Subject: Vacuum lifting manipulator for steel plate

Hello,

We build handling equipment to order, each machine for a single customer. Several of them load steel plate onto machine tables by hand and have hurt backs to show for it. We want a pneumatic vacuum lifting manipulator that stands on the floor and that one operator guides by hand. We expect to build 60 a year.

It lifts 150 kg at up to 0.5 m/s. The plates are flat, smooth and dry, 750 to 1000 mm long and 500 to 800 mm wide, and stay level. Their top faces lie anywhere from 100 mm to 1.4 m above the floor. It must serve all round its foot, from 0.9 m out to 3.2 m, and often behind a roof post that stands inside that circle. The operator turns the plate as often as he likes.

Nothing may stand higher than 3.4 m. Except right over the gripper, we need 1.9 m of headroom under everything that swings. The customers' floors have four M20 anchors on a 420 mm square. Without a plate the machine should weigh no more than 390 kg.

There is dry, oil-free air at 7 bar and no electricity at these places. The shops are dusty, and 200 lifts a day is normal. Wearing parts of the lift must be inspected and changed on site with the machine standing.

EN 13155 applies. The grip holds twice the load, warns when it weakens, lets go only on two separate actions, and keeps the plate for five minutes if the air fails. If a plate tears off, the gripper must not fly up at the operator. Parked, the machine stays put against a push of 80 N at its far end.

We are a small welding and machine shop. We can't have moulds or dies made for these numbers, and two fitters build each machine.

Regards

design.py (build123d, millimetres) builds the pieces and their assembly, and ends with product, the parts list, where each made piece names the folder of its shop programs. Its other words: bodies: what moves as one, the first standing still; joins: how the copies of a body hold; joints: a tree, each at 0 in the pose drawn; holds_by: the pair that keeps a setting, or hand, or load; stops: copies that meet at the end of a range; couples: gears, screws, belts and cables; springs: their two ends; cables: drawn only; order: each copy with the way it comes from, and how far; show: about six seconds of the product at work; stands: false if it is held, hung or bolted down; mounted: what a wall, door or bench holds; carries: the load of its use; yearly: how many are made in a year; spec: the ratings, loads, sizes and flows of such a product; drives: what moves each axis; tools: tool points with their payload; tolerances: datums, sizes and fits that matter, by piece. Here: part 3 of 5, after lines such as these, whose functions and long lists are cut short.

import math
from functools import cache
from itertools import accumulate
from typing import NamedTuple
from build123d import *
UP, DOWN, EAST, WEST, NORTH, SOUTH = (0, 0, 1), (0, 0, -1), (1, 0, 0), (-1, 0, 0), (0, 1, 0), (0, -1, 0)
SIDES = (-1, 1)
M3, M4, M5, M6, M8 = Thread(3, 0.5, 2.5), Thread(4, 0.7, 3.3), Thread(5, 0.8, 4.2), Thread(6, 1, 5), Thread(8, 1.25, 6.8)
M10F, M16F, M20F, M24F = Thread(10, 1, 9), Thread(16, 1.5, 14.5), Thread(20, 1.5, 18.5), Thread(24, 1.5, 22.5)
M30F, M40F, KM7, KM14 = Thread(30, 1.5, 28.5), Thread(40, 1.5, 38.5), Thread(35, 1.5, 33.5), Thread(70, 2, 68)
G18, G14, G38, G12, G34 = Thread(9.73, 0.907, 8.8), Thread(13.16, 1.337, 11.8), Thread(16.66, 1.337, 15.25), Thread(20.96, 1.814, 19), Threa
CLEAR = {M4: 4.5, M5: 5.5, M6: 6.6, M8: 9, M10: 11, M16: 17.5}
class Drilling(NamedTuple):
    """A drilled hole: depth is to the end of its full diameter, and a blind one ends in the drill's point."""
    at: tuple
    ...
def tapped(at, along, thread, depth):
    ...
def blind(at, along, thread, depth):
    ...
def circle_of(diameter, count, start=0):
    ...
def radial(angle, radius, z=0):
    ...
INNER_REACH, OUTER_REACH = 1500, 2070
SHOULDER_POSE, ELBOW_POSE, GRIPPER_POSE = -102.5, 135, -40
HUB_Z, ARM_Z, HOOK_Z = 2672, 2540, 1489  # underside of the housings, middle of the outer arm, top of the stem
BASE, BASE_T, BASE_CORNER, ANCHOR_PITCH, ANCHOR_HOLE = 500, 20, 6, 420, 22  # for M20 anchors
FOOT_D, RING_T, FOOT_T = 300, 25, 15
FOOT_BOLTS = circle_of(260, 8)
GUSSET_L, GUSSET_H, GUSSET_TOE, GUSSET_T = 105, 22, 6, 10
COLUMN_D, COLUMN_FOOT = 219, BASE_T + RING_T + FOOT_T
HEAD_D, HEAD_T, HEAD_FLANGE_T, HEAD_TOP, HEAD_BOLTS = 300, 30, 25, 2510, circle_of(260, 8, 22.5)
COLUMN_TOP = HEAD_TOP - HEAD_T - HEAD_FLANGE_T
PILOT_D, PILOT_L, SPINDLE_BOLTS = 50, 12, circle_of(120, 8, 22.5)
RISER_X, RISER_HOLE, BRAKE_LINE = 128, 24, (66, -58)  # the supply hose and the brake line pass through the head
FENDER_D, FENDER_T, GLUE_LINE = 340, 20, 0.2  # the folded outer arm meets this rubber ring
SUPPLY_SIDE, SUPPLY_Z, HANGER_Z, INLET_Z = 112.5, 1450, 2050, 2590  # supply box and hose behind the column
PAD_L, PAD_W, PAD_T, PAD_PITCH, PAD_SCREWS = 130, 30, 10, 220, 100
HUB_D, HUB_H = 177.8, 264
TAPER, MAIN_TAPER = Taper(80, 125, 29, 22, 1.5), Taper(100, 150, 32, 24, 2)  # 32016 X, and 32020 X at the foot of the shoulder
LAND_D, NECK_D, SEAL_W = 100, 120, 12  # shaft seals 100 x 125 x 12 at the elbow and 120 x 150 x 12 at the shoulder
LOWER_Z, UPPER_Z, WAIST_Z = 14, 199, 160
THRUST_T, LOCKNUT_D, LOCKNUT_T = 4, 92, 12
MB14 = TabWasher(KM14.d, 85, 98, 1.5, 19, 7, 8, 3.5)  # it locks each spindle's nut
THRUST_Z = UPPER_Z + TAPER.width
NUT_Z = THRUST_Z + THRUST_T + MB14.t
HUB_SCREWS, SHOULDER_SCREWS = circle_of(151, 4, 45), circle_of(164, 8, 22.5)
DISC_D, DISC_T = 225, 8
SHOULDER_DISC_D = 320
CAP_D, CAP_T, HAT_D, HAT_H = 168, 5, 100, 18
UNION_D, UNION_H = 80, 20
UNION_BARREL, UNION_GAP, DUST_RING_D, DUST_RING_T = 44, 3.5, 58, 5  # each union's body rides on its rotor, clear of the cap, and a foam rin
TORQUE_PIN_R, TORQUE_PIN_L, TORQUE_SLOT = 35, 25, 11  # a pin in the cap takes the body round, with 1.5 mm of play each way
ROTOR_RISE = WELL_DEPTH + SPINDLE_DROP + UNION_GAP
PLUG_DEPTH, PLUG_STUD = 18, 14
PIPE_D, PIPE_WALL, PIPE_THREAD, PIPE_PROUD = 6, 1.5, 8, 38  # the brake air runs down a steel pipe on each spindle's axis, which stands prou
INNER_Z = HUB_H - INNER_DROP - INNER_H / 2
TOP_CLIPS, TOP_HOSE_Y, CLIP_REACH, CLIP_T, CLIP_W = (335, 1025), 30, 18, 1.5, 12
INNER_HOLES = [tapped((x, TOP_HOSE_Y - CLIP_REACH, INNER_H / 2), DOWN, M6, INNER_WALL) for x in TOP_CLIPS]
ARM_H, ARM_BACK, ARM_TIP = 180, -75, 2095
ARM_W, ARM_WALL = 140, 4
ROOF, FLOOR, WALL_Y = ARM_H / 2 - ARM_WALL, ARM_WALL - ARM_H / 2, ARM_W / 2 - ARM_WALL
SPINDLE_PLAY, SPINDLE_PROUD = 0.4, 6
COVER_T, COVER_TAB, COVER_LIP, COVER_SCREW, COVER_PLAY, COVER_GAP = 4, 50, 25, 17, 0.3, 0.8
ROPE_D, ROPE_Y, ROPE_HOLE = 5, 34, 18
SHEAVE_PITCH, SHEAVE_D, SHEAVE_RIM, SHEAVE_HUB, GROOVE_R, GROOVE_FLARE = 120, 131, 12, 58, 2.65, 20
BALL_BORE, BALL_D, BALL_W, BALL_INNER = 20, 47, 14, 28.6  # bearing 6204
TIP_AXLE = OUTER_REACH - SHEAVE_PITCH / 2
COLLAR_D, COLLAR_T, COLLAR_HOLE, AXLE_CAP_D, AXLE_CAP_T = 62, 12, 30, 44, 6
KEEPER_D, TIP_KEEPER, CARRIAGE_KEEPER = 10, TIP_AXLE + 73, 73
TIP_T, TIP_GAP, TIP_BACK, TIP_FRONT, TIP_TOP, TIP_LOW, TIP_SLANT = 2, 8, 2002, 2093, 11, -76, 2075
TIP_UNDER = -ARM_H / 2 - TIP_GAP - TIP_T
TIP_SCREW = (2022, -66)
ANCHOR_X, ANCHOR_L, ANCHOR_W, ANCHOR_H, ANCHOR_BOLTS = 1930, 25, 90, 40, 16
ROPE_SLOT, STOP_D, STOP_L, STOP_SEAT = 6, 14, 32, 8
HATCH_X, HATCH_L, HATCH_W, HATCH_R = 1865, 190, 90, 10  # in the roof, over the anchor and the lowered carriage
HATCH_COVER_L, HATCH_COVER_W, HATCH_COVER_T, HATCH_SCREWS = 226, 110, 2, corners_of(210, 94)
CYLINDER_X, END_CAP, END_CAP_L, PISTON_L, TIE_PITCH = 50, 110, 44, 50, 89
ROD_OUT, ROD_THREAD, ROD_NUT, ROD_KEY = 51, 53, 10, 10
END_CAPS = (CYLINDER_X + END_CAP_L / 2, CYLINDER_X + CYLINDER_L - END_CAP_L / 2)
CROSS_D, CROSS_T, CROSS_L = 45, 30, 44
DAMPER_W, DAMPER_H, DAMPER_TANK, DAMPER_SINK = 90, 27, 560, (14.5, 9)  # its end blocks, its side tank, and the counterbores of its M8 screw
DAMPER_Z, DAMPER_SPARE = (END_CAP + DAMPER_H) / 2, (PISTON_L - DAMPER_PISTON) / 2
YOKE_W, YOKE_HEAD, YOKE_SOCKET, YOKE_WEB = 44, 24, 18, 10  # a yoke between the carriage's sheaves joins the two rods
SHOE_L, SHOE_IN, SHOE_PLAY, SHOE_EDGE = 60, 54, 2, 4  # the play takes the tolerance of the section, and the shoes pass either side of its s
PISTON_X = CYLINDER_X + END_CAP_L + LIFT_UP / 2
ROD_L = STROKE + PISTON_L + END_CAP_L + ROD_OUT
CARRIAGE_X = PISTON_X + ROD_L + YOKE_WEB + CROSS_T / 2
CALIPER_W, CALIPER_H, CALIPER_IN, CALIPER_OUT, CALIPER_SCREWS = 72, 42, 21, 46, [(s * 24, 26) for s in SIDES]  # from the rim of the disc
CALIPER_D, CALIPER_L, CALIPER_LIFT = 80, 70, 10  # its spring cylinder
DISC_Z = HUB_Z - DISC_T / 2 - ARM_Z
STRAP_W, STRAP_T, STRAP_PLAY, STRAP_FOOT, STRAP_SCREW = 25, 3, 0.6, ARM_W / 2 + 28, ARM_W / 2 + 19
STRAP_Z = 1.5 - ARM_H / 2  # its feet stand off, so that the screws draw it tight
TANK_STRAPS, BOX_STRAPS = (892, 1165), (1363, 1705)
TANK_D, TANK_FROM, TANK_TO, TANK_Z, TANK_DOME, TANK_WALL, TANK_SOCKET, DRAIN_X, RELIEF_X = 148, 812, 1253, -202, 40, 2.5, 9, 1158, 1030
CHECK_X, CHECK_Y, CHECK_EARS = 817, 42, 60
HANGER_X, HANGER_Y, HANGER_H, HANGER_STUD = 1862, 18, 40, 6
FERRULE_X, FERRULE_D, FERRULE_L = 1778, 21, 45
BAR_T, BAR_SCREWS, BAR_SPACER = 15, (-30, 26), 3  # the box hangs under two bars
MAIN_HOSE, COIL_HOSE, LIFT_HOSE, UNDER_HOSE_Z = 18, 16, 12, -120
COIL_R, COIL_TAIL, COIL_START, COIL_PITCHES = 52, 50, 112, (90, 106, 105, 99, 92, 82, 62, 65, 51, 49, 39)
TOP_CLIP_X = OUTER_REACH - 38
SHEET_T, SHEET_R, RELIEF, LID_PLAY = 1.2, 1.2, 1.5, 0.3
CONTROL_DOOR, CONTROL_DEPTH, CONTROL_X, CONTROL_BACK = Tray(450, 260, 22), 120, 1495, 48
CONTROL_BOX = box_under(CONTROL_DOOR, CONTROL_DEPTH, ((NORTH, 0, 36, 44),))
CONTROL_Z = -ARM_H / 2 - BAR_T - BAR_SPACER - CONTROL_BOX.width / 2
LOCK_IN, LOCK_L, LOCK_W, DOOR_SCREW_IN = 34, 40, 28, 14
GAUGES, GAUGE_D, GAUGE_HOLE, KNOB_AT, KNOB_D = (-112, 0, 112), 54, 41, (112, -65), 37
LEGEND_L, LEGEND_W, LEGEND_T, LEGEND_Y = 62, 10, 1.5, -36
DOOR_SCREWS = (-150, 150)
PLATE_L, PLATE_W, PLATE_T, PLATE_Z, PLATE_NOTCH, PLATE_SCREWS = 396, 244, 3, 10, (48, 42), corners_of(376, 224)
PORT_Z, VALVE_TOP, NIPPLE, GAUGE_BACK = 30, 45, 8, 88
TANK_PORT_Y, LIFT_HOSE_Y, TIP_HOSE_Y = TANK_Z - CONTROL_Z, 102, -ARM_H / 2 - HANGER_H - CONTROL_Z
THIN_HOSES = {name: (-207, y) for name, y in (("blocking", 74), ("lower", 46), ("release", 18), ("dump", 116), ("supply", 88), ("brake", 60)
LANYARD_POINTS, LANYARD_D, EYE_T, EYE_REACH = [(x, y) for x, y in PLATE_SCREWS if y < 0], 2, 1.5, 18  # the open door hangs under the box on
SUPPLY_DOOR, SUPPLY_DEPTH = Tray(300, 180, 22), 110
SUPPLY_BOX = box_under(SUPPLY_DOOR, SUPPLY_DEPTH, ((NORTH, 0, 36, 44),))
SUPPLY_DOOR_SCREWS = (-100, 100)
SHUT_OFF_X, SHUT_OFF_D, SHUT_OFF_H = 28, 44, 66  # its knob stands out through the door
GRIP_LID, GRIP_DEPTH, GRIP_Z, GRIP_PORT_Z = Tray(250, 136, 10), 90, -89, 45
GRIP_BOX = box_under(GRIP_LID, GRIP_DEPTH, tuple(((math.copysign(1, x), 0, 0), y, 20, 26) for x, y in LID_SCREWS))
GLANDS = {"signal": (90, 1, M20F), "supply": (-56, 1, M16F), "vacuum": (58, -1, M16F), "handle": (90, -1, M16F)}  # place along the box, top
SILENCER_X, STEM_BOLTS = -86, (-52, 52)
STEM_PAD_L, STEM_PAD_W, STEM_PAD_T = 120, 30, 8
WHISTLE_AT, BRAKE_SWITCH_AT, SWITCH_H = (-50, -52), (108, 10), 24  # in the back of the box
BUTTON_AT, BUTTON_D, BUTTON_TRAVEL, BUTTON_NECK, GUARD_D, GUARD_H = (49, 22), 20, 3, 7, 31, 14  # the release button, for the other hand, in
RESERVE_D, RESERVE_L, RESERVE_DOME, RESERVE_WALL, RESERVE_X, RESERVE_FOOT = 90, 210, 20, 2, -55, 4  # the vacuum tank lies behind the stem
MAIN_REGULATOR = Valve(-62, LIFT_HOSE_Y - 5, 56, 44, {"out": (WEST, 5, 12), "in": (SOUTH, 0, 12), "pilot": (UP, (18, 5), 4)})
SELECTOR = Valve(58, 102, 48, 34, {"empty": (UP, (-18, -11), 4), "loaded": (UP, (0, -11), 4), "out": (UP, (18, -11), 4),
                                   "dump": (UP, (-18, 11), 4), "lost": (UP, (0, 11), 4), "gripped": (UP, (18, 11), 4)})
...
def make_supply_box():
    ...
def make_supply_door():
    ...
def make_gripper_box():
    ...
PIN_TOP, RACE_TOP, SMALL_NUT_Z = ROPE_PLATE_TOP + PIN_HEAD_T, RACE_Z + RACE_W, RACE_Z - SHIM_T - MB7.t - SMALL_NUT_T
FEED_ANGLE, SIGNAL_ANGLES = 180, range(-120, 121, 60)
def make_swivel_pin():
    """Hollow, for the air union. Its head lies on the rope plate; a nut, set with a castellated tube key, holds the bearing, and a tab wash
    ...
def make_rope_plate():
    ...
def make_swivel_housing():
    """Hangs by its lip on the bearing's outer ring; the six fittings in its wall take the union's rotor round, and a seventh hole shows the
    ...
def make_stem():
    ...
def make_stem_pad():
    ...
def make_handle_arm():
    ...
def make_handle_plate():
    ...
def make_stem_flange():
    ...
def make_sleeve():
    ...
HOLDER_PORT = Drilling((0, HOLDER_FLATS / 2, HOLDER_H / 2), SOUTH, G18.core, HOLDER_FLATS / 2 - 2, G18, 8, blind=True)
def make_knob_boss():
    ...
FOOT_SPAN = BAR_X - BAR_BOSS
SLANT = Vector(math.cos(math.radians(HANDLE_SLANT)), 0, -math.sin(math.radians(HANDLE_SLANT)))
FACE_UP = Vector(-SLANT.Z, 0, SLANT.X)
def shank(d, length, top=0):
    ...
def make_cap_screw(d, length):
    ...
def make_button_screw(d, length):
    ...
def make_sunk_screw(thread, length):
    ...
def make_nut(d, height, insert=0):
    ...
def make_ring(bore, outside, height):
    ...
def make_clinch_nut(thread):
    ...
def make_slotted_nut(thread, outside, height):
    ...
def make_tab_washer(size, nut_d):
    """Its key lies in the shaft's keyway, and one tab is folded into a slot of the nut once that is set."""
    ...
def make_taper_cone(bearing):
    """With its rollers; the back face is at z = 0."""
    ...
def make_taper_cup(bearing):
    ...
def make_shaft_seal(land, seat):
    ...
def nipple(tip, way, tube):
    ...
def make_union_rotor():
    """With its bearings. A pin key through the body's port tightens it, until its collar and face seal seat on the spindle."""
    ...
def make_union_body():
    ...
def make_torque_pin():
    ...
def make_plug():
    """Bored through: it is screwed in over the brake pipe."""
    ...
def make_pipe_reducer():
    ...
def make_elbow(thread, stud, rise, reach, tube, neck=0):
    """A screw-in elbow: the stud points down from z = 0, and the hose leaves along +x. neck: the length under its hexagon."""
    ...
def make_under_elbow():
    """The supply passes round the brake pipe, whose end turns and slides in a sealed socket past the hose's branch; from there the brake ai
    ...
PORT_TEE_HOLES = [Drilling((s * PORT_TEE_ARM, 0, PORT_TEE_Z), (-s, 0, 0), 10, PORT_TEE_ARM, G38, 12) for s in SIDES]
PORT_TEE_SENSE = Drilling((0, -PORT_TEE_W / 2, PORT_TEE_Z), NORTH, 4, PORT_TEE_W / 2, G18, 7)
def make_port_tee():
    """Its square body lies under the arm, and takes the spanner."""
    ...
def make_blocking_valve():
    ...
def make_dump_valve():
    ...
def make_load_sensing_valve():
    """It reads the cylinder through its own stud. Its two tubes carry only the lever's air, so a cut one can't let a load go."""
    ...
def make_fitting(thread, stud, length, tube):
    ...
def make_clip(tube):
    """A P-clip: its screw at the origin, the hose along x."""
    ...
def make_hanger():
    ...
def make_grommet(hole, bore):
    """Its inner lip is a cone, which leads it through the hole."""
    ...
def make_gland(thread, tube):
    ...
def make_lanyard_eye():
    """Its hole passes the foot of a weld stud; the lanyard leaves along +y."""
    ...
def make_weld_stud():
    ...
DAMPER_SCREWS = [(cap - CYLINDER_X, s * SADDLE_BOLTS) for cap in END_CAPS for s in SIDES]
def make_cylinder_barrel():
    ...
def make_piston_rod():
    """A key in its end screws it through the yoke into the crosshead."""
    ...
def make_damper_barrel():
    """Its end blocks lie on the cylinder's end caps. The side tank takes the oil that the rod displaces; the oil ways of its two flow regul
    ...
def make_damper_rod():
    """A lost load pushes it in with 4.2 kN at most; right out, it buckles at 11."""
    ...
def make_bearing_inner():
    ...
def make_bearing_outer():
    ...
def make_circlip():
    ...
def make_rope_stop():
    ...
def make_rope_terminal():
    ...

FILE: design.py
CALIPER_PORT = (CALIPER_D / 2 + NIPPLE - 1, CALIPER_OUT + CALIPER_L - 20, CALIPER_LIFT)


@cache
def make_caliper():
    """The origin is on the rim of the disc, and +y points away from it."""
    with BuildPart() as caliper:
        with BuildSketch():
            with Locations((0, (CALIPER_OUT - CALIPER_IN) / 2)):
                RectangleRounded(CALIPER_W, CALIPER_IN + CALIPER_OUT, 6)
        extrude(amount=CALIPER_H / 2, both=True)
        block((-CALIPER_W / 2, CALIPER_W / 2), (-CALIPER_IN, 4), (-DISC_T / 2 - 5, DISC_T / 2 + 5), Mode.SUBTRACT)
        for s in SIDES:
            block((-20, 20), (2 - CALIPER_IN, -2), (s * (DISC_T / 2 + 1), s * (DISC_T / 2 + 5)))
        rod(CALIPER_D, (0, CALIPER_OUT, CALIPER_LIFT), NORTH, CALIPER_L)
        nipple(CALIPER_PORT, EAST, 4)
        pierce(CLEAR[M8], CALIPER_SCREWS, -CALIPER_H / 2, CALIPER_H / 2)
    return caliper.part


TANK_X, TANK_END, TANK_TOP, TANK_FOOT_T = (TANK_FROM + TANK_TO) / 2, (TANK_TO - TANK_FROM) / 2 + TANK_SOCKET, -ARM_H / 2 - TANK_Z, 8
TANK_PORTS = [*[Drilling((s * TANK_END, 0, 0), (-s, 0, 0), 8, 20, G14, 10) for s in SIDES],
              Drilling((DRAIN_X - TANK_X, 0, -TANK_D / 2 - 6), UP, 8, 14, G14, 7), Drilling((RELIEF_X - TANK_X, TANK_D / 2 + 6, 0), SOUTH, 8, 14, G14, 7)]
TANK_FEET = [tapped((x - TANK_X, s * STRAP_SCREW, TANK_TOP), DOWN, M6, TANK_FOOT_T) for x in TANK_STRAPS for s in SIDES]


def vessel(d, length, dome, wall=0):
    """Along x, with dished ends; with a wall, its hollow."""
    straight, radius = length / 2 - dome, d / 2 - wall
    with BuildSketch() as half:
        Rectangle(2 * straight, 2 * radius)
        with GridLocations(2 * straight, 1, 2, 1):
            Ellipse(dome - wall, radius)
        split(bisect_by=Plane.XZ)
    revolve(half.sketch, Axis.X, mode=Mode.SUBTRACT if wall else Mode.ADD)


def make_reservoir():
    with BuildPart() as tank:
        vessel(TANK_D, TANK_TO - TANK_FROM, TANK_DOME)
        for x in TANK_STRAPS:
            span = (x - TANK_X - STRAP_W / 2, x - TANK_X + STRAP_W / 2)
            block(span, (-STRAP_FOOT, STRAP_FOOT), (TANK_TOP - TANK_FOOT_T, TANK_TOP))
            for s in SIDES:
                block(span, (s * 46, s * 51), (TANK_D / 4, TANK_TOP - TANK_FOOT_T))
        for port in TANK_PORTS:
            rod(22, port.at, port.along, 14)
        vessel(TANK_D, TANK_TO - TANK_FROM, TANK_DOME, TANK_WALL)
        drill([*TANK_PORTS, *TANK_FEET])
    return tank.part


RESERVE_Y = RESERVE_D / 2 + RESERVE_FOOT - 1
RESERVE_INLET = (RESERVE_PORT[0] - RESERVE_X, -RESERVE_D / 2 - NIPPLE, RESERVE_PORT[1])
RESERVE_SOCKET = Drilling((RESERVE_L / 2 + 6, 0, 0), WEST, 5, 12, G18, 8)


def make_vacuum_tank():
    with BuildPart() as tank:
        vessel(RESERVE_D, RESERVE_L, RESERVE_DOME)
        block((-RESERVE_X - STEM_PAD_W / 2, STEM_PAD_W / 2 - RESERVE_X), (-RESERVE_Y, RESERVE_FOOT - RESERVE_Y), (-STEM_PAD_L / 2, STEM_PAD_L / 2))
        rod(16, RESERVE_SOCKET.at, WEST, 10)
        rod(14, RESERVE_INLET, NORTH, 2 * NIPPLE)
        vessel(RESERVE_D, RESERVE_L, RESERVE_DOME, RESERVE_WALL)
        drill([RESERVE_SOCKET, Drilling(RESERVE_INLET, NORTH, 10, 3 * NIPPLE), *[Drilling((-RESERVE_X, -RESERVE_Y, z), NORTH, CLEAR[M6], RESERVE_FOOT) for z in STEM_BOLTS]])
    return tank.part


def make_tank_valve(length):
    with BuildPart() as valve:
        turn(Turned(-6, [(G14.d, 0, 0.6), (9, length, 1)]))
        hexagon(15, 0, length / 2)
    return valve.part


CHECK_PORTS = {"in": ((-12 - NIPPLE, 0, -26), WEST, MAIN_HOSE), "out": ((-12 - NIPPLE, 0, -48), WEST, 10), "sense": ((12 + NIPPLE, -6, -22), EAST, 4)}


def make_check_valve():
    with BuildPart() as valve:
        block((-12, 12), (-13, 13), (-56, 0))
        block((-CHECK_EARS / 2 - 7, CHECK_EARS / 2 + 7), (-9, 9), (-4, 0))
        pierce(CLEAR[M4], [(s * CHECK_EARS / 2, 0) for s in SIDES], -4, 0)
        for port in CHECK_PORTS.values():
            nipple(*port)
    return valve.part


def valve_port(valve, name, level, top):
    """The mouth of a port from the middle of the valve's back, the way it points, and its tube."""
    side, place, tube = valve.ports[name]
    if side in (UP, DOWN):
        return (*place, top + NIPPLE if side == UP else -NIPPLE), side, tube
    return wall_point(valve, side, place, level, -NIPPLE), side, tube


def valve_holes(valve):
    return [blind((x - valve.x, y - valve.y, 0), UP, M4, 8) for x, y in valve_screws(valve)]


def make_valve(valve, level, top, barrels=()):
    """barrels: (diameter, start, way, length) of bowls, knobs, bonnets and silencers."""
    with BuildPart() as body:
        with BuildSketch():
            RectangleRounded(valve.length, valve.width, 2)
        extrude(amount=top)
        for barrel in barrels:
            rod(*barrel)
        for name in valve.ports:
            nipple(*valve_port(valve, name, level, top))
        drill(valve_holes(valve))
    return body.part


def dial(d, z):
    """A face at z, sunk in its bezel, with ticks and a needle."""
    pierce(d - 9, [(0, 0)], z, z + 3)
    with BuildSketch(Plane.XY.offset(z)) as ticks:
        with PolarLocations(d / 2 - 9, 11, -45, 297):
            Rectangle(6, 1)
    extrude(ticks.sketch, -0.5, mode=Mode.SUBTRACT)
    prism([(3, -5), (5, -3), (1 - d / 4, d / 4), (-d / 4, d / 4 - 1)], Plane.XY.offset(z), 1)


def make_gauge():
    back = CONTROL_DEPTH - GAUGE_BACK
    with BuildPart() as gauge:
        turn(Turned(NIPPLE - back, [(M40F.d, 0, 1), (GAUGE_D, 6, 1)]))
        dial(GAUGE_D, 3)
        nipple((0, 0, -back), DOWN, 4)
    return gauge.part


def make_vacuum_gauge():
    with BuildPart() as gauge:
        turn(Turned(-7, [(G18.d, 6, 0), (40, 26, 1)]))
        hexagon(12, 0, 6)
        dial(40, 23)
    return gauge.part


def make_load_regulator():
    back = CONTROL_DEPTH - GAUGE_BACK
    with BuildPart() as regulator:
        block((-20, 20), (-20, 20), (NIPPLE - back, -SHEET_T))
        turn(Turned(-SHEET_T, [(M24F.d, 8, 0.6), (10, 22, 0.5)]))
        for x, y in LOAD_PORTS.values():
            nipple((x, y, -back), DOWN, 4)
    return regulator.part


def make_regulator_knob():
    with BuildPart() as knob:
        turn(Turned(0, [(KNOB_D, 19, 2.5)]))
        pierce(3, circle_of(KNOB_D + 1, 16), 0, 19)
        pierce(9.92, [(0, 0)], 0, 13)
    return knob.part


def make_door_lock():
    with BuildPart() as lock:
        with BuildSketch():
            RectangleRounded(LOCK_L, LOCK_W, 3)
        extrude(amount=5)
        pierce(18, [(0, 0)], 2, 5)
        block((-4, 4), (-4, 4), (2, 5))
        shank(M6.d, 8)
    return lock.part


COIL_TOP, COIL_LOW = TIP_UNDER - COIL_HOSE / 2 - CLIP_T, ROPE_PLATE_TOP + COIL_HOSE / 2 + CLIP_T
COIL_H, COIL_END_Y = ARM_Z + COIL_TOP - HOOK_Z - COIL_LOW, 2 * LOW_CLIP_Y


def make_coil():
    """Right-handed, from the back of the tip down to the rope plate; its own weight opens the upper turns."""
    total = 270 + 360 * len(COIL_PITCHES)
    marks = [(0, 0), (COIL_START - 50, 0), *zip(range(COIL_START, total, 360), accumulate((8, *COIL_PITCHES))), (total - 30, COIL_H), (total, COIL_H)]

    def drop(angle):
        (a0, h0), (a1, h1) = next((a, b) for a, b in zip(marks, marks[1:]) if angle <= b[0])
        return h0 + (h1 - h0) * (angle - a0) / (a1 - a0)

    def station(angle):
        a, fall = math.radians(angle), (drop(min(angle + 45, total)) - drop(max(angle - 45, 0))) / (math.pi / 2 * COIL_R) * (0 < angle < total)
        return Vector(COIL_R * math.sin(a), COIL_R * math.cos(a), -drop(angle)), Vector(math.cos(a), -math.sin(a), -fall).normalized()

    stations = [station(angle) for angle in range(0, total + 1, 90)]
    with BuildPart() as coil:
        with BuildLine() as path:
            Line((-COIL_TAIL, COIL_R, 0), stations[0][0])
            for (p, s), (q, t) in zip(stations, stations[1:]):  # two tangent arcs to a quarter turn
                chord, lean = q - p, 2 * (1 - s.dot(t))
                lead = (math.sqrt(chord.dot(s + t) ** 2 + lean * chord.dot(chord)) - chord.dot(s + t)) / lean
                middle = (p + q + (s - t) * lead) / 2
                TangentArc(p, middle, tangent=s)
                TangentArc(q, middle, tangent=-t)
            Line(stations[-1][0], (-COIL_R, COIL_END_Y, -COIL_H))
        with BuildSketch(Plane((-COIL_TAIL, COIL_R, 0), z_dir=EAST)):
            Circle(COIL_HOSE / 2)
        sweep(path=path.wire())
    return coil.part


def make_swivel_inner_ring():
    """With its balls and cages."""
    return turned_piece(Turned(RACE_Z, [(RACE_SPLIT, RACE_TOP, 0)], [(RACE_BORE, RACE_TOP, 0.6)]))


def make_swivel_outer_ring():
    return turned_piece(Turned(RACE_Z, [(RACE_D, RACE_TOP, 0.6)], [(RACE_SPLIT + 0.1, RACE_TOP, 0)]))


SIGNALS = ("gripped", "lost", "brake", "release", "lower")
CORE_PORTS = [(x, y, PIN_TOP + CORE_HEAD + NIPPLE) for x, y in ((0, 0), *circle_of(23, len(SIGNALS), 216)[::-1])]
CORE_HOLES = [Drilling(radial(FEED_ANGLE, CORE_FLATS / 2, CORE_PORT_Z), radial(FEED_ANGLE, -1), 3, CORE_FLATS / 2, M6, 6),
              *[Drilling(radial(a, CORE_FLATS / 2, CORE_PORT_Z), radial(a, -1), CORE_WAY_D - 0.2, CORE_FLATS / 2 - CORE_WAY_R, M5, 5) for a in SIGNAL_ANGLES]]
GALLERIES = [CORE_GALLERY + k * CORE_GALLERY_PITCH for k in range(len(SIGNALS))]


def make_swivel_stator():
    """The supply runs down its middle, and each signal down its own drilling to a gallery round the rotor."""
    with BuildPart() as stator:
        turn(Turned(CORE_SPLIT + 0.1, [(CORE_D, PIN_TOP - CORE_STUD, 0.5), (M30F.d, PIN_TOP, 0)]))
        hexagon(36, PIN_TOP, PIN_TOP + CORE_HEAD)
        for k, tip in enumerate(CORE_PORTS):
            nipple(tip, UP, 4 if k else FEED_HOSE)
        pierce(CORE_JOURNAL + 0.1, [(0, 0)], CORE_SPLIT, ROPE_PLATE_Z + 0.1)
        pierce(4, [(0, 0)], CORE_SPLIT, CORE_PORTS[0][2])
        for (x, y, top), z in zip(CORE_PORTS[1:], GALLERIES):
            pierce(CORE_JOURNAL + 2 * CORE_WAY_D, [(0, 0)], z - CORE_WAY_D / 2, z + CORE_WAY_D / 2)
            rod(CORE_WAY_D - 0.2, (0, 0, z), (x, y, 0), math.hypot(x, y), Mode.SUBTRACT)
            pierce(CORE_WAY_D, [(x, y)], z - CORE_WAY_D, top)
    return stator.part


def make_swivel_rotor():
    """Each face of its hexagon has the port of one passage."""
    with BuildPart() as rotor:
        with Locations(Rot(0, 0, 30)):
            hexagon(CORE_FLATS, CORE_LOW, CORE_SPLIT)
        turn(Turned(CORE_LOW, [(CORE_JOURNAL, ROPE_PLATE_Z, 0.5)]))
        pierce(4, [(0, 0)], CORE_PORT_Z - 2, ROPE_PLATE_Z)
        drill(CORE_HOLES)
        for a, z in zip(SIGNAL_ANGLES, GALLERIES):
            pierce(CORE_WAY_D, [radial(a, CORE_WAY_R)[:2]], CORE_PORT_Z - CORE_WAY_D, z + CORE_WAY_D)
            rod(CORE_WAY_D - 0.2, radial(a, CORE_WAY_R, z), radial(a, 1), CORE_JOURNAL / 2, Mode.SUBTRACT)
    return rotor.part


@cache
def make_star_knob():
    with BuildPart() as knob:
        shank(M8.d, STAR_STUD)
        spin([(0, 0), (7, 0), (8, 10), (STAR_D / 2 - 3, 13), (STAR_D / 2, 16), (STAR_D / 2, 19), (STAR_D / 2 - 3, 22), (0, 22)])
        pierce(12, circle_of(STAR_D + 5, 7), 10, 22)
    return knob.part


@cache
def make_cup_plate():
    rim = CUP_PLATE / 2
    with BuildPart() as plate:
        spin([(G38.d / 2, 7), (rim, 7), (rim, CUP_LIP), (rim - 12, CUP_LIP + 3), (18, CUP_H - 4), (15, CUP_H - CUP_RING_T), (G38.d / 2, CUP_H - CUP_RING_T)])
    return plate.part


@cache
def make_cup_seal():
    lip, rim = CUP_D / 2, CUP_PLATE / 2
    with BuildPart() as seal:
        spin([(lip - 7, 0), (lip, 0), (lip, 2.5), (rim + 5, CUP_LIP - 1), (rim, CUP_LIP), (rim, 7), (rim - 10, 7), (rim - 10, 4), (rim + 1, 4)])
    return seal.part


@cache
def make_beam_plug():
    inside = BEAM - 2 * BEAM_WALL
    with BuildPart() as plug:
        with BuildSketch():
            RectangleRounded(BEAM, BEAM, BEAM_R)
        extrude(amount=3)
        with BuildSketch():
            RectangleRounded(inside, inside, 2)
            RectangleRounded(inside - 4, inside - 4, 1, mode=Mode.SUBTRACT)
        extrude(amount=-12)
    return plug.part


def make_grip(outside, bore, length):
    with BuildPart() as grip:
        turn(Turned(0, [(outside, length + 3, (outside - bore) / 4)]))
        pierce(0.97 * bore, [(0, 0)], 0, length)  # stretched on
    return grip.part


HAND_VALVE_HOLES = [blind((x, y, 0), DOWN, M4, 8) for x, y in HAND_VALVE_SCREWS]
HAND_PORT, LEVER_AT, TRIGGER_AT = (38, -BLOCK_W / 2 - 8, -32), (39, -BLOCK_W / 2, -8), (39, 0, -27)

def make_hand_valve():
    with BuildPart() as valve:
        block((2, 2 + HAND_VALVE_L), (-BLOCK_W / 2, BLOCK_W / 2), (-HAND_VALVE_H, 0))
        block((TRIGGER_AT[0] - 10, 2 + HAND_VALVE_L), (-TRIGGER_W / 2 - 0.1, TRIGGER_W / 2 + 0.1), (-HAND_VALVE_H, TRIGGER_AT[2] + 10), Mode.SUBTRACT)
        rod(4, Vector(TRIGGER_AT) - (0, BLOCK_W / 2, 0), NORTH, BLOCK_W)
        block((HAND_PORT[0] - 8, HAND_PORT[0] + 8), (HAND_PORT[1] - 8, -BLOCK_W / 2), (HAND_PORT[2] + NIPPLE, HAND_PORT[2] + NIPPLE + 8))
        nipple(HAND_PORT, DOWN, HANDLE_HOSE)
        rod(8.1, LEVER_AT, NORTH, 8.1, Mode.SUBTRACT)
        drill(HAND_VALVE_HOLES)
    return valve.part


def make_trigger():
    """It lies under the grip."""
    outline = [SLANT * along + FACE_UP * up for along, up in ((0, 6), (82, 6), (97, 12), (97, 8), (82, 1), (0, -6))]
    with BuildPart() as trigger:
        prism([(p.X, p.Z) for p in outline], Plane.XZ.offset(-TRIGGER_W / 2), TRIGGER_W)
        rod(15, (0, -TRIGGER_W / 2, 0), NORTH, TRIGGER_W)
        rod(4.1, (0, -TRIGGER_W / 2, 0), NORTH, TRIGGER_W, Mode.SUBTRACT)
    return trigger.part


def make_thumb_lever():
    with BuildPart() as lever:
        spin([(0, -6), (6, -6), (6, 20), (12, 34), (13, 62), (10, 77), (5, 83), (0, 83)])
        rod(8, (0, 0, 0), NORTH, 22)
    return lever.part


def make_sheet():
    with BuildPart() as sheet:
        Box(SHEET_L, SHEET_W, SHEET_THICK, align=(Align.CENTER, Align.CENTER, Align.MAX))
    return sheet.part


# ---------------------------------------------------------------- places

def aim(at, way, x_way=None):
    return Location(Plane(at, x_dir=x_way, z_dir=way))


def mouth(hole, proud=0):
    """At the mouth of a hole, with z out of it."""
    return aim(Vector(hole.at) - Vector(hole.along) * proud, -Vector(hole.along))


FIXED = Location()
STAND = Pos(0, 0, ARM_Z) * Rot(0, 0, SUPPLY_SIDE - 90)
POST = Pos(0, 0, HUB_Z) * Rot(0, 0, SUPPLY_SIDE)
SHOULDER = Pos(0, 0, HUB_Z) * Rot(0, 0, SHOULDER_POSE)
ELBOW = SHOULDER * Pos(INNER_REACH, 0, 0)
ELBOW_PIN = ELBOW * Rot(0, 0, ELBOW_POSE)
ARM = ELBOW_PIN * Pos(0, 0, ARM_Z - HUB_Z)
HOOK = ARM * Pos(OUTER_REACH, 0, HOOK_Z - ARM_Z)
GRIPPER = HOOK * Rot(0, 0, GRIPPER_POSE)
CUP_BEAM = GRIPPER * Pos(0, 0, BEAM_Z)
VACUUM = CUP_BEAM * Pos(0, 0, BEAM / 2 + CENTRE_T)
BEHIND = Rot(0, 0, SUPPLY_SIDE)
SUPPLY = BEHIND * aim((COLUMN_D / 2 + PAD_T, 0, SUPPLY_Z), EAST, UP)
CONTROL = ARM * aim((CONTROL_X, CONTROL_BACK, CONTROL_Z), SOUTH, EAST)
DOOR = CONTROL * Pos(0, 0, CONTROL_DEPTH)
GRIP = GRIPPER * aim((0, GRIP_BACK, GRIP_Z), SOUTH, EAST)
BLOCK = GRIPPER * Pos(BLOCK_X, GRIP_Y, BLOCK_Z)
TANK = ARM * Pos(TANK_X, 0, TANK_Z)
CHECK = ARM * Pos(CHECK_X, CHECK_Y, -ARM_H / 2)
HUBS, SPINDLES, CAP_TOPS = (SHOULDER, ELBOW), (POST, ELBOW_PIN), (HUB_H + CAP_T, HUB_H + HAT_H)
UNION_Z = [z + UNION_GAP for z in CAP_TOPS]
UNIONS = (SHOULDER * Pos(0, 0, UNION_Z[0]) * Rot(0, 0, 180), ELBOW * Pos(0, 0, UNION_Z[1]))
ROTORS = [spindle * Pos(0, 0, z - ROTOR_RISE) for spindle, z in zip(SPINDLES, UNION_Z)]
PIPES = [rotor * aim((0, 0, PIPE_THREAD - PLUG_STUD), DOWN, EAST) for rotor in ROTORS]
REDUCER = PIPES[0] * Pos(0, 0, PIPE_L)
PLUG, UNDER = (spindle * aim((0, 0, shape.start), DOWN, EAST) for spindle, shape in zip(SPINDLES, (SHOULDER_SPINDLE, ELBOW_SPINDLE)))
CALIPERS = (ARM * Pos(0, DISC_D / 2, DISC_Z), STAND * Pos(0, SHOULDER_DISC_D / 2, DISC_Z))
PORT_TEE = ARM * aim((END_CAPS[1], 0, -END_CAP / 2), DOWN, EAST)
DUMP, BLOCKING = (PORT_TEE * aim(hole.at, -Vector(hole.along), SOUTH) for hole in PORT_TEE_HOLES)
SET_DOWN = PORT_TEE * aim(PORT_TEE_SENSE.at, SOUTH, EAST)
DAMPER, YOKE = ARM * Pos(CYLINDER_X, 0, DAMPER_Z), ARM * aim((PISTON_X + ROD_L - YOKE_SOCKET, 0, 0), EAST, UP)
HATCH = ARM * Pos(HATCH_X, 0, ARM_H / 2)
EYES = [*[CONTROL * Pos(x, y, PLATE_Z + PLATE_T) for x, y in LANYARD_POINTS], *[DOOR * aim((x, y, -SHEET_T), DOWN, WEST) for x, y in LANYARD_POINTS]]
RESERVE = GRIPPER * Pos(RESERVE_X, RESERVE_Y - GRIP_BACK, GRIP_Z)
WHISTLE, BRAKE_SWITCH = (GRIP * aim((x, y, 0), DOWN, WEST) for x, y in (WHISTLE_AT, BRAKE_SWITCH_AT))
BUTTON = GRIP * aim(wall_point(GRIP_BOX, WEST, *BUTTON_AT), WEST, UP)
FEED_OUT, *SIGNAL_OUTS = (GRIPPER * aim(hole.at, -Vector(hole.along), UP) for hole in CORE_HOLES)
SHEAVES = [ARM * aim((x, s * ROPE_Y, 0), (0, s, 0), EAST) for x in (CARRIAGE_X, TIP_AXLE) for s in SIDES]
SHOES = [ARM * aim((CARRIAGE_X, s * SHOE_IN, 0), (0, s, 0), EAST) for s in SIDES]
COLLARS = [ARM * aim((TIP_AXLE, s * ARM_W / 2, 0), (0, s, 0), EAST) for s in SIDES]
COVERS = (ARM * Pos(ARM_BACK, 0, 0), ARM * Pos(ARM_TIP, 0, 0) * Rot(0, 0, 180))
SADDLES = [ARM * Pos(x, 0, FLOOR) for x in END_CAPS]
CUPS = (CUP_BEAM * Pos(LEFT_CUP, 0, 0), CUP_BEAM * Pos(RIGHT_CUP, 0, 0) * Rot(0, 0, 180), CUP_BEAM * Rot(0, 0, 180))
HOLDERS = [cup * Pos(0, 0, BOSS_Z - HOLDER_H) * Rot(0, 0, turn) for cup, turn in zip(CUPS, (180, 0, -90))]
CUP_ELBOWS = [holder * aim(HOLDER_PORT.at, NORTH, side) for holder, side in zip(HOLDERS, (WEST, EAST, EAST))]
BAR_SLIDE = CUP_BEAM * Pos(BAR_SLEEVE, -SLEEVE_PLAY, SLEEVE_PLAY)
SLEEVES = (*(cup * Pos(0, 0, SLEEVE_PLAY) for cup in CUPS[:2]), BAR_SLIDE * Rot(90, 0, 0))
BAR_FOOT = BAR_SLIDE * Pos((BAR_BOSS + BAR_X) / 2 - BAR_SLEEVE, 0, SLEEVE / 2 + BAR_PAD_T)
GUIDE = BAR_FOOT * Pos(FOOT_SPAN / 2, 0, 0)
BOXES = ((CONTROL, CONTROL_BOX, CONTROL_DOOR, DOOR_SCREWS), (SUPPLY, SUPPLY_BOX, SUPPLY_DOOR, SUPPLY_DOOR_SCREWS))
PLATE_TOP = PLATE_Z + PLATE_T
ON_PLATE, ON_GRIP, ON_SUPPLY = (PORT_Z - PLATE_TOP, VALVE_TOP - PLATE_TOP), (GRIP_PORT_Z - SHEET_T, GRIP_PORT_Z + 12), (PORT_Z - SHEET_T, 2 * PORT_Z)  # level of the side ports, height
LOW_ELBOW, TOP_ELBOW, UNDER_ELBOW = (G12, 11, 16, 50, MAIN_HOSE), (G12, 11, 35, 50, MAIN_HOSE), (G34, PLUG_STUD, -ARM_H / 2 - SPINDLE_PROUD - UNDER_HOSE_Z, 115, MAIN_HOSE)
INLET_ELBOW, TANK_ELBOW, CORE_NECK = (G12, 14, RISER_X - NECK_D / 2, 50, MAIN_HOSE), (G14, 8, 36, 22, 10), (SWIVEL_D - CORE_FLATS) / 2 + 2
FEED_ELBOW, SIGNAL_FITTING = (M6, 5, FEED_R - CORE_FLATS / 2, 16, FEED_HOSE, CORE_NECK), (M5, 4, CORE_NECK, 4)
TANK_FITTING, CUP_FITTING, CUP_ELBOW = (G14, 8, 22, LIFT_HOSE), (G18, 7, 20, 10), (G18, 7, 14, 24, 10)
TANK_INLET = TANK * aim((-TANK_END, 0, 0), WEST, (0, CHECK_Y, -ARM_H / 2 + CHECK_PORTS["out"][0][2] - TANK_Z))


def on_plate(valve):
    return CONTROL * Pos(valve.x, valve.y, PLATE_TOP)


def on_back(frame, valve):
    return frame * Pos(valve.x, valve.y, SHEET_T)


def in_wall(frame, box, side, place, z):
    """On the inside of a wall, with z into the box."""
    return frame * aim(wall_point(box, side, place, z, SHEET_T), -Vector(side))


def on_wall(frame, box, side, place, z):
    return frame * aim(wall_point(box, side, place, z), side)


if __name__ == "__main__":
    sheave, strap, sleeve, locknut = make_sheave(), make_strap(), make_sleeve(), make_slotted_nut(KM14, LOCKNUT_D, LOCKNUT_T)
    m4x6, m4x8, m4x10, m5x10 = (make_button_screw(*size) for size in ((4, 6), (4, 8), (4, 10), (5, 10)))
    m6x8, m6x10, m6x12, m6x16, m6x20 = (make_button_screw(6, length) for length in (8, 10, 12, 16, 20))
    clinch4, clinch6, gauge, coil_clip, knob_boss = make_clinch_nut(M4), make_clinch_nut(M6), make_gauge(), make_clip(COIL_HOSE), make_knob_boss()
    large_grommet, small_grommet, cup_fitting, hanger = make_grommet(*GROMMET_LARGE), make_grommet(*GROMMET_SMALL), make_fitting(*CUP_FITTING), make_hanger()
    bearings = [hub * Pos(0, 0, z) * Rot(flip, 0, 0) for hub in HUBS for z, flip in ((LOWER_Z, 0), (UPPER_Z + TAPER.width, 180))]
    upright = aim((0, 0, 0), DOWN)
    assembly = Compound(children=[
        make_base_plate(),  # Base plate-1
        Pos(0, 0, BASE_T) * make_foot_ring(),  # Foot ring-1
        *[Rot(0, 0, a) * aim((FOOT_D / 2, GUSSET_T / 2, BASE_T), SOUTH, EAST) * make_gusset() for a in range(45, 360, 90)],  # Gusset
        Pos(0, 0, BASE_T + RING_T) * make_foot_flange(),  # Foot flange-1
        *[Pos(x, y, COLUMN_FOOT) * make_cap_screw(16, 35) for x, y in FOOT_BOLTS],  # Foot screw
        BEHIND * Pos(0, 0, COLUMN_FOOT) * make_column(),  # Column-1
        BEHIND * Pos(0, 0, COLUMN_TOP) * make_head_flange(),  # Head flange-1
        BEHIND * Pos(0, 0, HEAD_TOP - HEAD_T) * make_head_plate(),  # Head plate-1
        Pos(0, 0, HEAD_TOP - (HEAD_T + FENDER_T) / 2) * make_fender(),  # Fender-1
        *[BEHIND * aim((x, y, COLUMN_TOP), DOWN) * make_cap_screw(16, 50) for x, y in HEAD_BOLTS],  # Head screw
        *[BEHIND * aim((x, y, HEAD_TOP - HEAD_T), DOWN) * make_cap_screw(16, 55) for x, y in SPINDLE_BOLTS],  # Spindle screw
        POST * make_shoulder_spindle(),  # Shoulder spindle-1
        PLUG * make_plug(),  # Spindle plug-1
        REDUCER * make_pipe_reducer(),  # Pipe reducer-1
        POST * aim(INLET_HOLE.at, EAST, DOWN) * make_elbow(*INLET_ELBOW),  # Inlet elbow-1
        BEHIND * aim((COLUMN_D / 2, 0, HANGER_Z), EAST, UP) * hanger,  # Hose hanger-1
        *[SUPPLY * Pos(s * PAD_PITCH / 2, 0, -PAD_T) * make_box_pad() for s in SIDES],  # Box pad
        SUPPLY * make_supply_box(),  # Supply box-1
        *[SUPPLY * Pos(x, y, SHEET_T) * m6x10 for x, y in PAD_POINTS],  # Pad screw
        on_back(SUPPLY, SERVICE_UNIT) * make_valve(SERVICE_UNIT, *ON_SUPPLY, [(36, (-30, 0, ON_SUPPLY[1]), UP, 20), (SHUT_OFF_D, (SHUT_OFF_X, 0, ON_SUPPLY[1]), UP, SHUT_OFF_H)]),  # Service unit-1
        *[SUPPLY * Pos(x, y, 0) * upright * m4x8 for x, y in valve_screws(SERVICE_UNIT)],  # Valve screw
        on_wall(SUPPLY, SUPPLY_BOX, WEST, 0, PORT_Z) * make_gland(M24F, MAIN_HOSE),  # Inlet coupling-1
        in_wall(SUPPLY, SUPPLY_BOX, WEST, 0, PORT_Z) * make_nut(24, 5),  # Panel nut-1
        on_wall(SUPPLY, SUPPLY_BOX, EAST, 0, PORT_Z) * upright * large_grommet,  # Large grommet-1
        SUPPLY * Pos(0, 0, SUPPLY_DEPTH) * Rot(0, 180, 0) * make_supply_door(),  # Supply door-1

        SHOULDER * make_shoulder_housing(),  # Shoulder housing-1
        ELBOW * make_joint_housing(),  # Joint housing-1
        SHOULDER * Pos(0, 0, INNER_Z) * make_inner_arm(),  # Inner arm-1
        bearings[0] * make_taper_cone(MAIN_TAPER),  # Main bearing cone-1
        bearings[0] * make_taper_cup(MAIN_TAPER),  # Main bearing cup-1
        *[place * make_taper_cone(TAPER) for place in bearings[1:]],  # Bearing cone
        *[place * make_taper_cup(TAPER) for place in bearings[1:]],  # Bearing cup
        SHOULDER * make_shaft_seal(NECK_D, MAIN_TAPER.d),  # Shoulder seal-1
        ELBOW * make_shaft_seal(LAND_D, TAPER.d),  # Shaft seal-1
        SHOULDER * Pos(0, 0, -DISC_T) * make_shoulder_disc(),  # Shoulder disc-1
        ELBOW * Pos(0, 0, -DISC_T) * make_brake_disc(),  # Brake disc-1
        *[hub * Pos(x, y, -DISC_T) * upright * m6x20 for hub, screws in zip(HUBS, (SHOULDER_SCREWS, HUB_SCREWS)) for x, y in screws],  # Disc screw
        *[spindle * Pos(0, 0, THRUST_Z) * make_thrust_washer() for spindle in SPINDLES],  # Thrust washer
        *[spindle * Pos(0, 0, NUT_Z) * Rot(180, 0, 0) * make_tab_washer(MB14, LOCKNUT_D) for spindle in SPINDLES],  # Spindle tab washer
        *[spindle * Pos(0, 0, NUT_Z) * locknut for spindle in SPINDLES],  # Locknut
        UNIONS[0] * Pos(0, 0, -UNION_GAP - CAP_T) * make_shoulder_cap(),  # Shoulder cap-1
        ELBOW * Pos(0, 0, HUB_H) * make_elbow_cap(),  # Elbow cap-1
        *[hub * Pos(x, y, HUB_H + CAP_T) * m6x16 for hub in HUBS for x, y in HUB_SCREWS],  # Cap screw
        *[place * make_union_rotor() for place in ROTORS],  # Union rotor
        *[place * make_union_body() for place in UNIONS],  # Union body
        *[place * Pos(0, -TORQUE_PIN_R, -UNION_GAP) * make_torque_pin() for place in UNIONS],  # Torque pin
        *[place * Pos(0, 0, -UNION_GAP) * make_ring(UNION_BARREL, DUST_RING_D, DUST_RING_T) for place in UNIONS],  # Dust ring
        *[place * make_brake_pipe() for place in PIPES],  # Brake pipe
        SHOULDER * Pos(0, 0, UNION_Z[0] + UNION_H) * make_elbow(*LOW_ELBOW),  # Shoulder hose elbow-1
        ELBOW * Pos(0, 0, UNION_Z[1] + UNION_H) * Rot(0, 0, 180) * make_elbow(*TOP_ELBOW),  # Top hose elbow-1
        *[SHOULDER * Pos(0, 0, INNER_Z) * Pos(hole.at) * make_clip(MAIN_HOSE) for hole in INNER_HOLES],  # Hose clip
        *[SHOULDER * Pos(0, 0, INNER_Z + CLIP_T) * Pos(hole.at) * m6x8 for hole in INNER_HOLES],  # Clip screw

        ARM * make_outer_arm(),  # Outer arm-1
        ELBOW_PIN * make_elbow_spindle(),  # Elbow spindle-1
        UNDER * make_under_elbow(),  # Under hose elbow-1
        HATCH * make_hatch_cover(),  # Hatch cover-1
        *[HATCH * Pos(x, y, HATCH_COVER_T) * m4x6 for x, y in HATCH_SCREWS],  # Hatch screw
        *[place * make_end_cover() for place in COVERS],  # End cover
        *[place * mouth(hole, ARM_WALL + COVER_PLAY) * m4x10 for place in COVERS for hole in COVER_HOLES],  # Cover screw
        ARM * Pos(CYLINDER_X, 0, 0) * make_cylinder_barrel(),  # Cylinder barrel-1
        ARM * aim((PISTON_X, 0, 0), EAST) * make_piston_rod(),  # Piston rod-1
        *[place * make_cylinder_saddle() for place in SADDLES],  # Cylinder saddle
        *[place * mouth(hole, -0.3) * make_sunk_screw(M5, 40) for place in SADDLES for hole in SADDLE_HOLES[2:]],  # Saddle screw
        *[place * mouth(hole, ARM_WALL) * make_button_screw(10, 50) for place in SADDLES for hole in SADDLE_HOLES[:2]],  # Cylinder bolt
        PORT_TEE * make_port_tee(),  # Cylinder tee-1
        BLOCKING * make_blocking_valve(),  # Blocking valve-1
        DUMP * make_dump_valve(),  # Dump valve-1
        SET_DOWN * make_load_sensing_valve(),  # Load sensing valve-1
        DAMPER * make_damper_barrel(),  # Damper barrel-1
        DAMPER * aim((PISTON_X - CYLINDER_X + DAMPER_SPARE, 0, 0), EAST) * make_damper_rod(),  # Damper rod-1
        *[DAMPER * Pos(x, y, DAMPER_H / 2 - DAMPER_SINK[1]) * make_cap_screw(8, 30) for x, y in DAMPER_SCREWS],  # Damper screw
        YOKE * make_damper_yoke(),  # Damper yoke-1
        YOKE * mouth(YOKE_SINK, -YOKE_SINK.depth) * make_cap_screw(8, 35),  # Yoke screw-1
        ARM * aim((CARRIAGE_X + CROSS_T / 2, 0, 0), EAST, UP) * make_nut(20, ROD_NUT),  # Rod nut-1
        ARM * aim((CARRIAGE_X, 0, 0), NORTH, EAST) * make_crosshead(),  # Crosshead-1
        *[place * make_guide_shoe() for place in SHOES],  # Guide shoe
        *[place * upright * make_shoe_spacer() for place in SHOES],  # Shoe spacer
        *[ARM * aim((CARRIAGE_X, 0, s * CARRIAGE_KEEPER), NORTH) * make_carriage_keeper() for s in SIDES],  # Carriage keeper
        *[place * mouth(hole, -0.5) * make_sunk_screw(M5, 20) for place in SHOES for hole in SHOE_HOLES],  # Shoe screw
        *[place * sheave for place in SHEAVES],  # Sheave
        *[place * Pos(0, 0, -BALL_W / 2) * make_bearing_inner() for place in SHEAVES],  # Inner ring
        *[place * Pos(0, 0, -BALL_W / 2) * make_bearing_outer() for place in SHEAVES],  # Outer ring
        *[place * Pos(0, 0, BALL_W / 2) * make_circlip() for place in SHEAVES],  # Circlip
        ARM * Pos(ANCHOR_X, 0, FLOOR) * make_rope_anchor(),  # Rope anchor-1
        *[ARM * Pos(ANCHOR_X, 0, FLOOR) * mouth(hole, ARM_WALL) * make_button_screw(10, 20) for hole in ANCHOR_HOLES],  # Anchor screw
        *[ARM * aim((ANCHOR_X + ANCHOR_L / 2 - STOP_SEAT, s * ROPE_Y, -SHEAVE_PITCH / 2), EAST) * make_rope_stop() for s in SIDES],  # Rope stop
        *[ARM * Pos(ANCHOR_X, 0, FLOOR) * mouth(hole) * make_cap_screw(4, 12) for hole in ROPE_SCREWS],  # Rope screw
        ARM * aim((TIP_AXLE, 0, 0), NORTH) * make_tip_axle(),  # Tip axle-1
        ARM * aim((TIP_AXLE, 0, 0), NORTH) * make_tip_spacer(),  # Tip spacer-1
        *[place * make_axle_collar() for place in COLLARS],  # Axle collar
        *[place * Pos(0, 0, COLLAR_T) * make_axle_cap() for place in COLLARS],  # Axle cap
        *[place * Pos(0, 0, COLLAR_T + AXLE_CAP_T) * make_sunk_screw(M8, 20) for place in COLLARS],  # Axle screw
        ARM * aim((TIP_KEEPER, 0, 0), NORTH) * make_tip_keeper(),  # Tip keeper-1
        ARM * Pos(OUTER_REACH, 0, 0) * make_tip_bracket(),  # Tip bracket-1
        *[ARM * Pos(OUTER_REACH, s * ROPE_Y, TIP_UNDER + TIP_T) * make_rope_bush() for s in SIDES],  # Rope bush
        *[ARM * aim((TIP_KEEPER, s * (ARM_W / 2 + TIP_T), 0), (0, s, 0)) * m5x10 for s in SIDES],  # Keeper screw
        *[ARM * aim((TIP_SCREW[0], s * (ARM_W / 2 + TIP_T), TIP_SCREW[1]), (0, s, 0)) * m4x8 for s in SIDES],  # Tip screw
        ARM * Pos(TOP_CLIP_X, COIL_R - CLIP_REACH, TIP_UNDER + TIP_T) * clinch6,  # Large clinch nut-1
        ARM * aim((TOP_CLIP_X, COIL_R - CLIP_REACH, TIP_UNDER), DOWN, WEST) * coil_clip,  # Coil clip-1
        ARM * aim((TOP_CLIP_X, COIL_R - CLIP_REACH, TIP_UNDER - CLIP_T), DOWN) * m6x8,  # Clip screw-3
        ARM * Pos(OUTER_REACH, 0, COIL_TOP) * make_coil(),  # Coiled hose-1
        ARM * aim((HANGER_X, HANGER_Y, -ARM_H / 2), DOWN, EAST) * hanger,  # Hose hanger-2
        ARM * aim((FERRULE_X, HANGER_Y, -ARM_H / 2 - HANGER_H), EAST) * make_ring(COIL_HOSE, FERRULE_D, FERRULE_L),  # Hose ferrule-1
        ARM * make_brake_bracket(),  # Brake bracket-1
        STAND * make_brake_stand(),  # Brake stand-1
        *[place * make_caliper() for place in CALIPERS],  # Brake caliper
        *[place * Pos(x, y, CALIPER_H / 2) * make_cap_screw(8, 50) for place in CALIPERS for x, y in CALIPER_SCREWS],  # Caliper screw
        CHECK * make_check_valve(),  # Check valve-1
        *[CHECK * aim((s * CHECK_EARS / 2, 0, -4), DOWN) * m4x8 for s in SIDES],  # Check valve screw
        *[ARM * Pos(x, 0, 0) * strap for x in TANK_STRAPS + BOX_STRAPS],  # Strap
        *[ARM * Pos(x, s * STRAP_SCREW, STRAP_Z + STRAP_T) * m6x12 for x in TANK_STRAPS + BOX_STRAPS for s in SIDES],  # Strap screw
        TANK * make_reservoir(),  # Reservoir-1
        TANK_INLET * make_elbow(*TANK_ELBOW),  # Reservoir elbow-1
        TANK * mouth(TANK_PORTS[1]) * make_fitting(*TANK_FITTING),  # Reservoir fitting-1
        TANK * mouth(TANK_PORTS[2]) * make_tank_valve(10),  # Drain valve-1

        TANK * mouth(TANK_PORTS[3]) * make_tank_valve(30),  # Relief valve-1

        *[ARM * Pos(x, 0, -ARM_H / 2) * make_box_bar() for x in BOX_STRAPS],  # Box bar
        CONTROL * make_control_box(),  # Control box-1
        *[on_wall(CONTROL, CONTROL_BOX, NORTH, x, z) * make_ring(6.4, 17, BAR_SPACER) for x, z in HANG_POINTS],  # Box washer
        *[ARM * Pos(x, y, -ARM_H / 2 - 0.3) * make_sunk_screw(M6, 25) for x in BOX_STRAPS for y in BAR_SCREWS],  # Box screw
        *[in_wall(CONTROL, CONTROL_BOX, NORTH, x, z) * clinch6 for x, z in HANG_POINTS],  # Large clinch nut
        *[frame * aim((*lock_point(door), box.height - SHEET_T), DOWN) * clinch6 for frame, box, door, _ in BOXES],  # Large clinch nut
        *[frame * Pos(*lock_point(door), box.height + SHEET_T) * make_door_lock() for frame, box, door, _ in BOXES],  # Door lock
        *[in_wall(frame, box, SOUTH, x, box.height + SHEET_T - DOOR_SCREW_IN) * clinch4 for frame, box, _, screws in BOXES for x in screws],  # Small clinch nut
        *[on_wall(frame, door, SOUTH, x, box.height + SHEET_T - DOOR_SCREW_IN) * m4x6 for frame, box, door, screws in BOXES for x in screws],  # Door screw
        *[on_wall(CONTROL, CONTROL_BOX, *place) * upright * large_grommet for place in ((WEST, LIFT_HOSE_Y, PORT_Z), (WEST, TANK_PORT_Y, CONTROL_BACK), (EAST, TIP_HOSE_Y, PORT_Z))],  # Large grommet
        *[CONTROL * Pos(x, y, 0) * small_grommet for x, y in THIN_HOSES.values()],  # Small grommet
        *[CONTROL * Pos(x, y, 0) * make_ring(5, 7.1, PLATE_Z) for x, y in PLATE_SCREWS],  # Standoff
        CONTROL * Pos(0, 0, PLATE_Z) * make_mounting_plate(),  # Mounting plate-1
        *[CONTROL * Pos(x, y, PLATE_TOP + EYE_T * ((x, y) in LANYARD_POINTS)) * m5x10 for x, y in PLATE_SCREWS],  # Plate screw
        *[place * make_lanyard_eye() for place in EYES],  # Lanyard eye
        *[place * make_weld_stud() for place in EYES[2:]],  # Door stud
        *[place * Pos(0, 0, EYE_T) * make_nut(5, 4.7, 1.5) for place in EYES[2:]],  # Lanyard nut
        on_plate(MAIN_REGULATOR) * make_valve(MAIN_REGULATOR, *ON_PLATE, [(16, (MAIN_REGULATOR.length / 2, -10, ON_PLATE[0]), EAST, 8), (30, (-8, 0, ON_PLATE[1]), UP, 10)]),  # Main regulator-1
        on_plate(SELECTOR) * make_valve(SELECTOR, *ON_PLATE),  # Selector valve-1
        on_plate(LOWERING) * make_valve(LOWERING, *ON_PLATE),  # Lowering valve-1
        on_plate(SUPPLY_SENSOR) * make_valve(SUPPLY_SENSOR, *ON_PLATE),  # Supply sensing valve-1
        on_plate(SEPARATOR) * make_valve(SEPARATOR, *ON_PLATE, [(30, (0, -22, 16), SOUTH, 75), (10, (0, -97, 16), SOUTH, 12)]),  # Mist separator-1
        on_plate(DISTRIBUTOR) * make_valve(DISTRIBUTOR, *ON_PLATE),  # Distributor-1
        on_plate(EMPTY_REGULATOR) * make_valve(EMPTY_REGULATOR, *ON_PLATE, [(24, (0, -22, 16), SOUTH, 14), (30, (0, -36, 16), SOUTH, 20)]),  # Empty regulator-1
        on_plate(LIMITER) * make_valve(LIMITER, *ON_PLATE, [(24, (0, -18, 16), SOUTH, 24)]),  # Pressure limiter-1
        *[CONTROL * Pos(x, y, PLATE_Z) * upright * m4x8 for valve in CONTROL_VALVES for x, y in valve_screws(valve)],  # Valve screw
        DOOR * Rot(0, 180, 0) * make_control_door(),  # Control door-1
        *[DOOR * Pos(x, 0, 0) * gauge for x in GAUGES],  # Gauge
        *[DOOR * Pos(x, 0, -SHEET_T) * upright * make_slotted_nut(M40F, 50, 6) for x in GAUGES],  # Gauge nut
        *[DOOR * Pos(x, LEGEND_Y, 0) * make_legend_plate() for x in GAUGES],  # Legend plate
        DOOR * Pos(*KNOB_AT, 0) * make_load_regulator(),  # Load regulator-1
        DOOR * Pos(*KNOB_AT, 0) * make_nut(24, 5),  # Panel nut-2
        DOOR * Pos(*KNOB_AT, 9) * make_regulator_knob(),  # Regulator knob-1

        HOOK * Pos(0, 0, ROPE_PLATE_Z) * make_rope_plate(),  # Rope plate-1
        HOOK * make_swivel_pin(),  # Swivel pin-1
        *[HOOK * Pos(0, s * ROPE_Y, ROPE_PLATE_TOP) * make_rope_terminal() for s in SIDES],  # Rope terminal
        *[HOOK * Pos(0, s * ROPE_Y, ROPE_PLATE_TOP) * make_nut(10, 5) for s in SIDES],  # Terminal nut
        HOOK * Pos(CLIP_REACH - COIL_R, LOW_CLIP_Y, ROPE_PLATE_TOP) * Rot(0, 0, 90) * coil_clip,  # Coil clip-2
        HOOK * Pos(CLIP_REACH - COIL_R, LOW_CLIP_Y, ROPE_PLATE_TOP + CLIP_T) * m6x8,  # Clip screw-4
        HOOK * make_swivel_inner_ring(),  # Swivel inner ring-1
        HOOK * make_swivel_outer_ring(),  # Swivel outer ring-1
        HOOK * Pos(0, 0, RACE_Z - SHIM_T) * make_ring(RACE_BORE + 0.1, SHIM_D, SHIM_T),  # Swivel washer-1
        HOOK * Pos(0, 0, SMALL_NUT_Z + SMALL_NUT_T) * make_tab_washer(MB7, SMALL_NUT_D),  # Tab washer-1
        HOOK * Pos(0, 0, SMALL_NUT_Z) * make_slotted_nut(KM7, SMALL_NUT_D, SMALL_NUT_T),  # Swivel nut-1
        HOOK * make_swivel_stator(),  # Swivel stator-1
        GRIPPER * make_swivel_rotor(),  # Swivel rotor-1
        GRIPPER * make_swivel_housing(),  # Swivel housing-1
        FEED_OUT * make_elbow(*FEED_ELBOW),  # Supply elbow-1
        *[place * make_fitting(*SIGNAL_FITTING) for place in SIGNAL_OUTS],  # Signal fitting
        GRIPPER * make_stem(),  # Stem-1
        *[GRIPPER * Pos(0, 0, z) * make_stem_flange() for z in (-FLANGE_T, STEM_FOOT)],  # Stem flange
        *[GRIPPER * aim((x, y, z), way) * make_cap_screw(6, 16) for z, way in ((-FLANGE_T, DOWN), (STEM_FOOT + FLANGE_T, UP)) for x, y in FLANGE_SCREWS],  # Flange screw
        *[GRIPPER * aim((0, s * STEM / 2, GRIP_Z), (0, s, 0), EAST) * make_stem_pad() for s in SIDES],  # Stem pad
        RESERVE * make_vacuum_tank(),  # Vacuum tank-1
        *[RESERVE * aim((-RESERVE_X, RESERVE_FOOT - RESERVE_Y, z), NORTH) * m6x10 for z in STEM_BOLTS],  # Tank screw
        RESERVE * mouth(RESERVE_SOCKET) * make_vacuum_gauge(),  # Vacuum gauge-1
        GRIPPER * Pos(STEM / 2, 0, BLOCK_Z + HANDLE_PLATE_H / 2) * make_handle_arm(),  # Handle arm-1
        BLOCK * make_handle_plate(),  # Handle plate-1
        GRIP * make_gripper_box(),  # Gripper box-1
        *[GRIP * Pos(0, y, SHEET_T) * m6x8 for y in STEM_BOLTS],  # Stem screw
        on_back(GRIP, GRIP_VALVE) * make_valve(GRIP_VALVE, *ON_GRIP),  # Gripper valve-1
        on_back(GRIP, VACUUM_FILTER) * make_valve(VACUUM_FILTER, *ON_GRIP, [(22, (0, 0, ON_GRIP[1]), UP, 22)]),  # Vacuum filter-1
        on_back(GRIP, EJECTOR) * make_valve(EJECTOR, *ON_GRIP),  # Ejector-1
        on_back(GRIP, VACUUM_SENSOR) * make_valve(VACUUM_SENSOR, *ON_GRIP),  # Vacuum sensing valve-1
        on_back(GRIP, LOSS_SENSOR) * make_valve(LOSS_SENSOR, *ON_GRIP),  # Loss sensing valve-1
        on_back(GRIP, GRIP_DISTRIBUTOR) * make_valve(GRIP_DISTRIBUTOR, *ON_GRIP),  # Gripper distributor-1
        *[GRIP * Pos(x, y, 0) * upright * m4x8 for valve in GRIP_VALVES for x, y in valve_screws(valve)],  # Valve screw
        on_wall(GRIP, GRIP_BOX, NORTH, GLANDS["supply"][0], GRIP_PORT_Z) * make_gland(M16F, FEED_HOSE),  # Supply gland-1
        on_wall(GRIP, GRIP_BOX, NORTH, GLANDS["signal"][0], GRIP_PORT_Z) * make_gland(M20F, SIGNAL_HOSE),  # Signal gland-1
        *[on_wall(GRIP, GRIP_BOX, SOUTH, x, GRIP_PORT_Z) * make_gland(M16F, 10) for x, s, _ in GLANDS.values() if s < 0],  # Hose gland
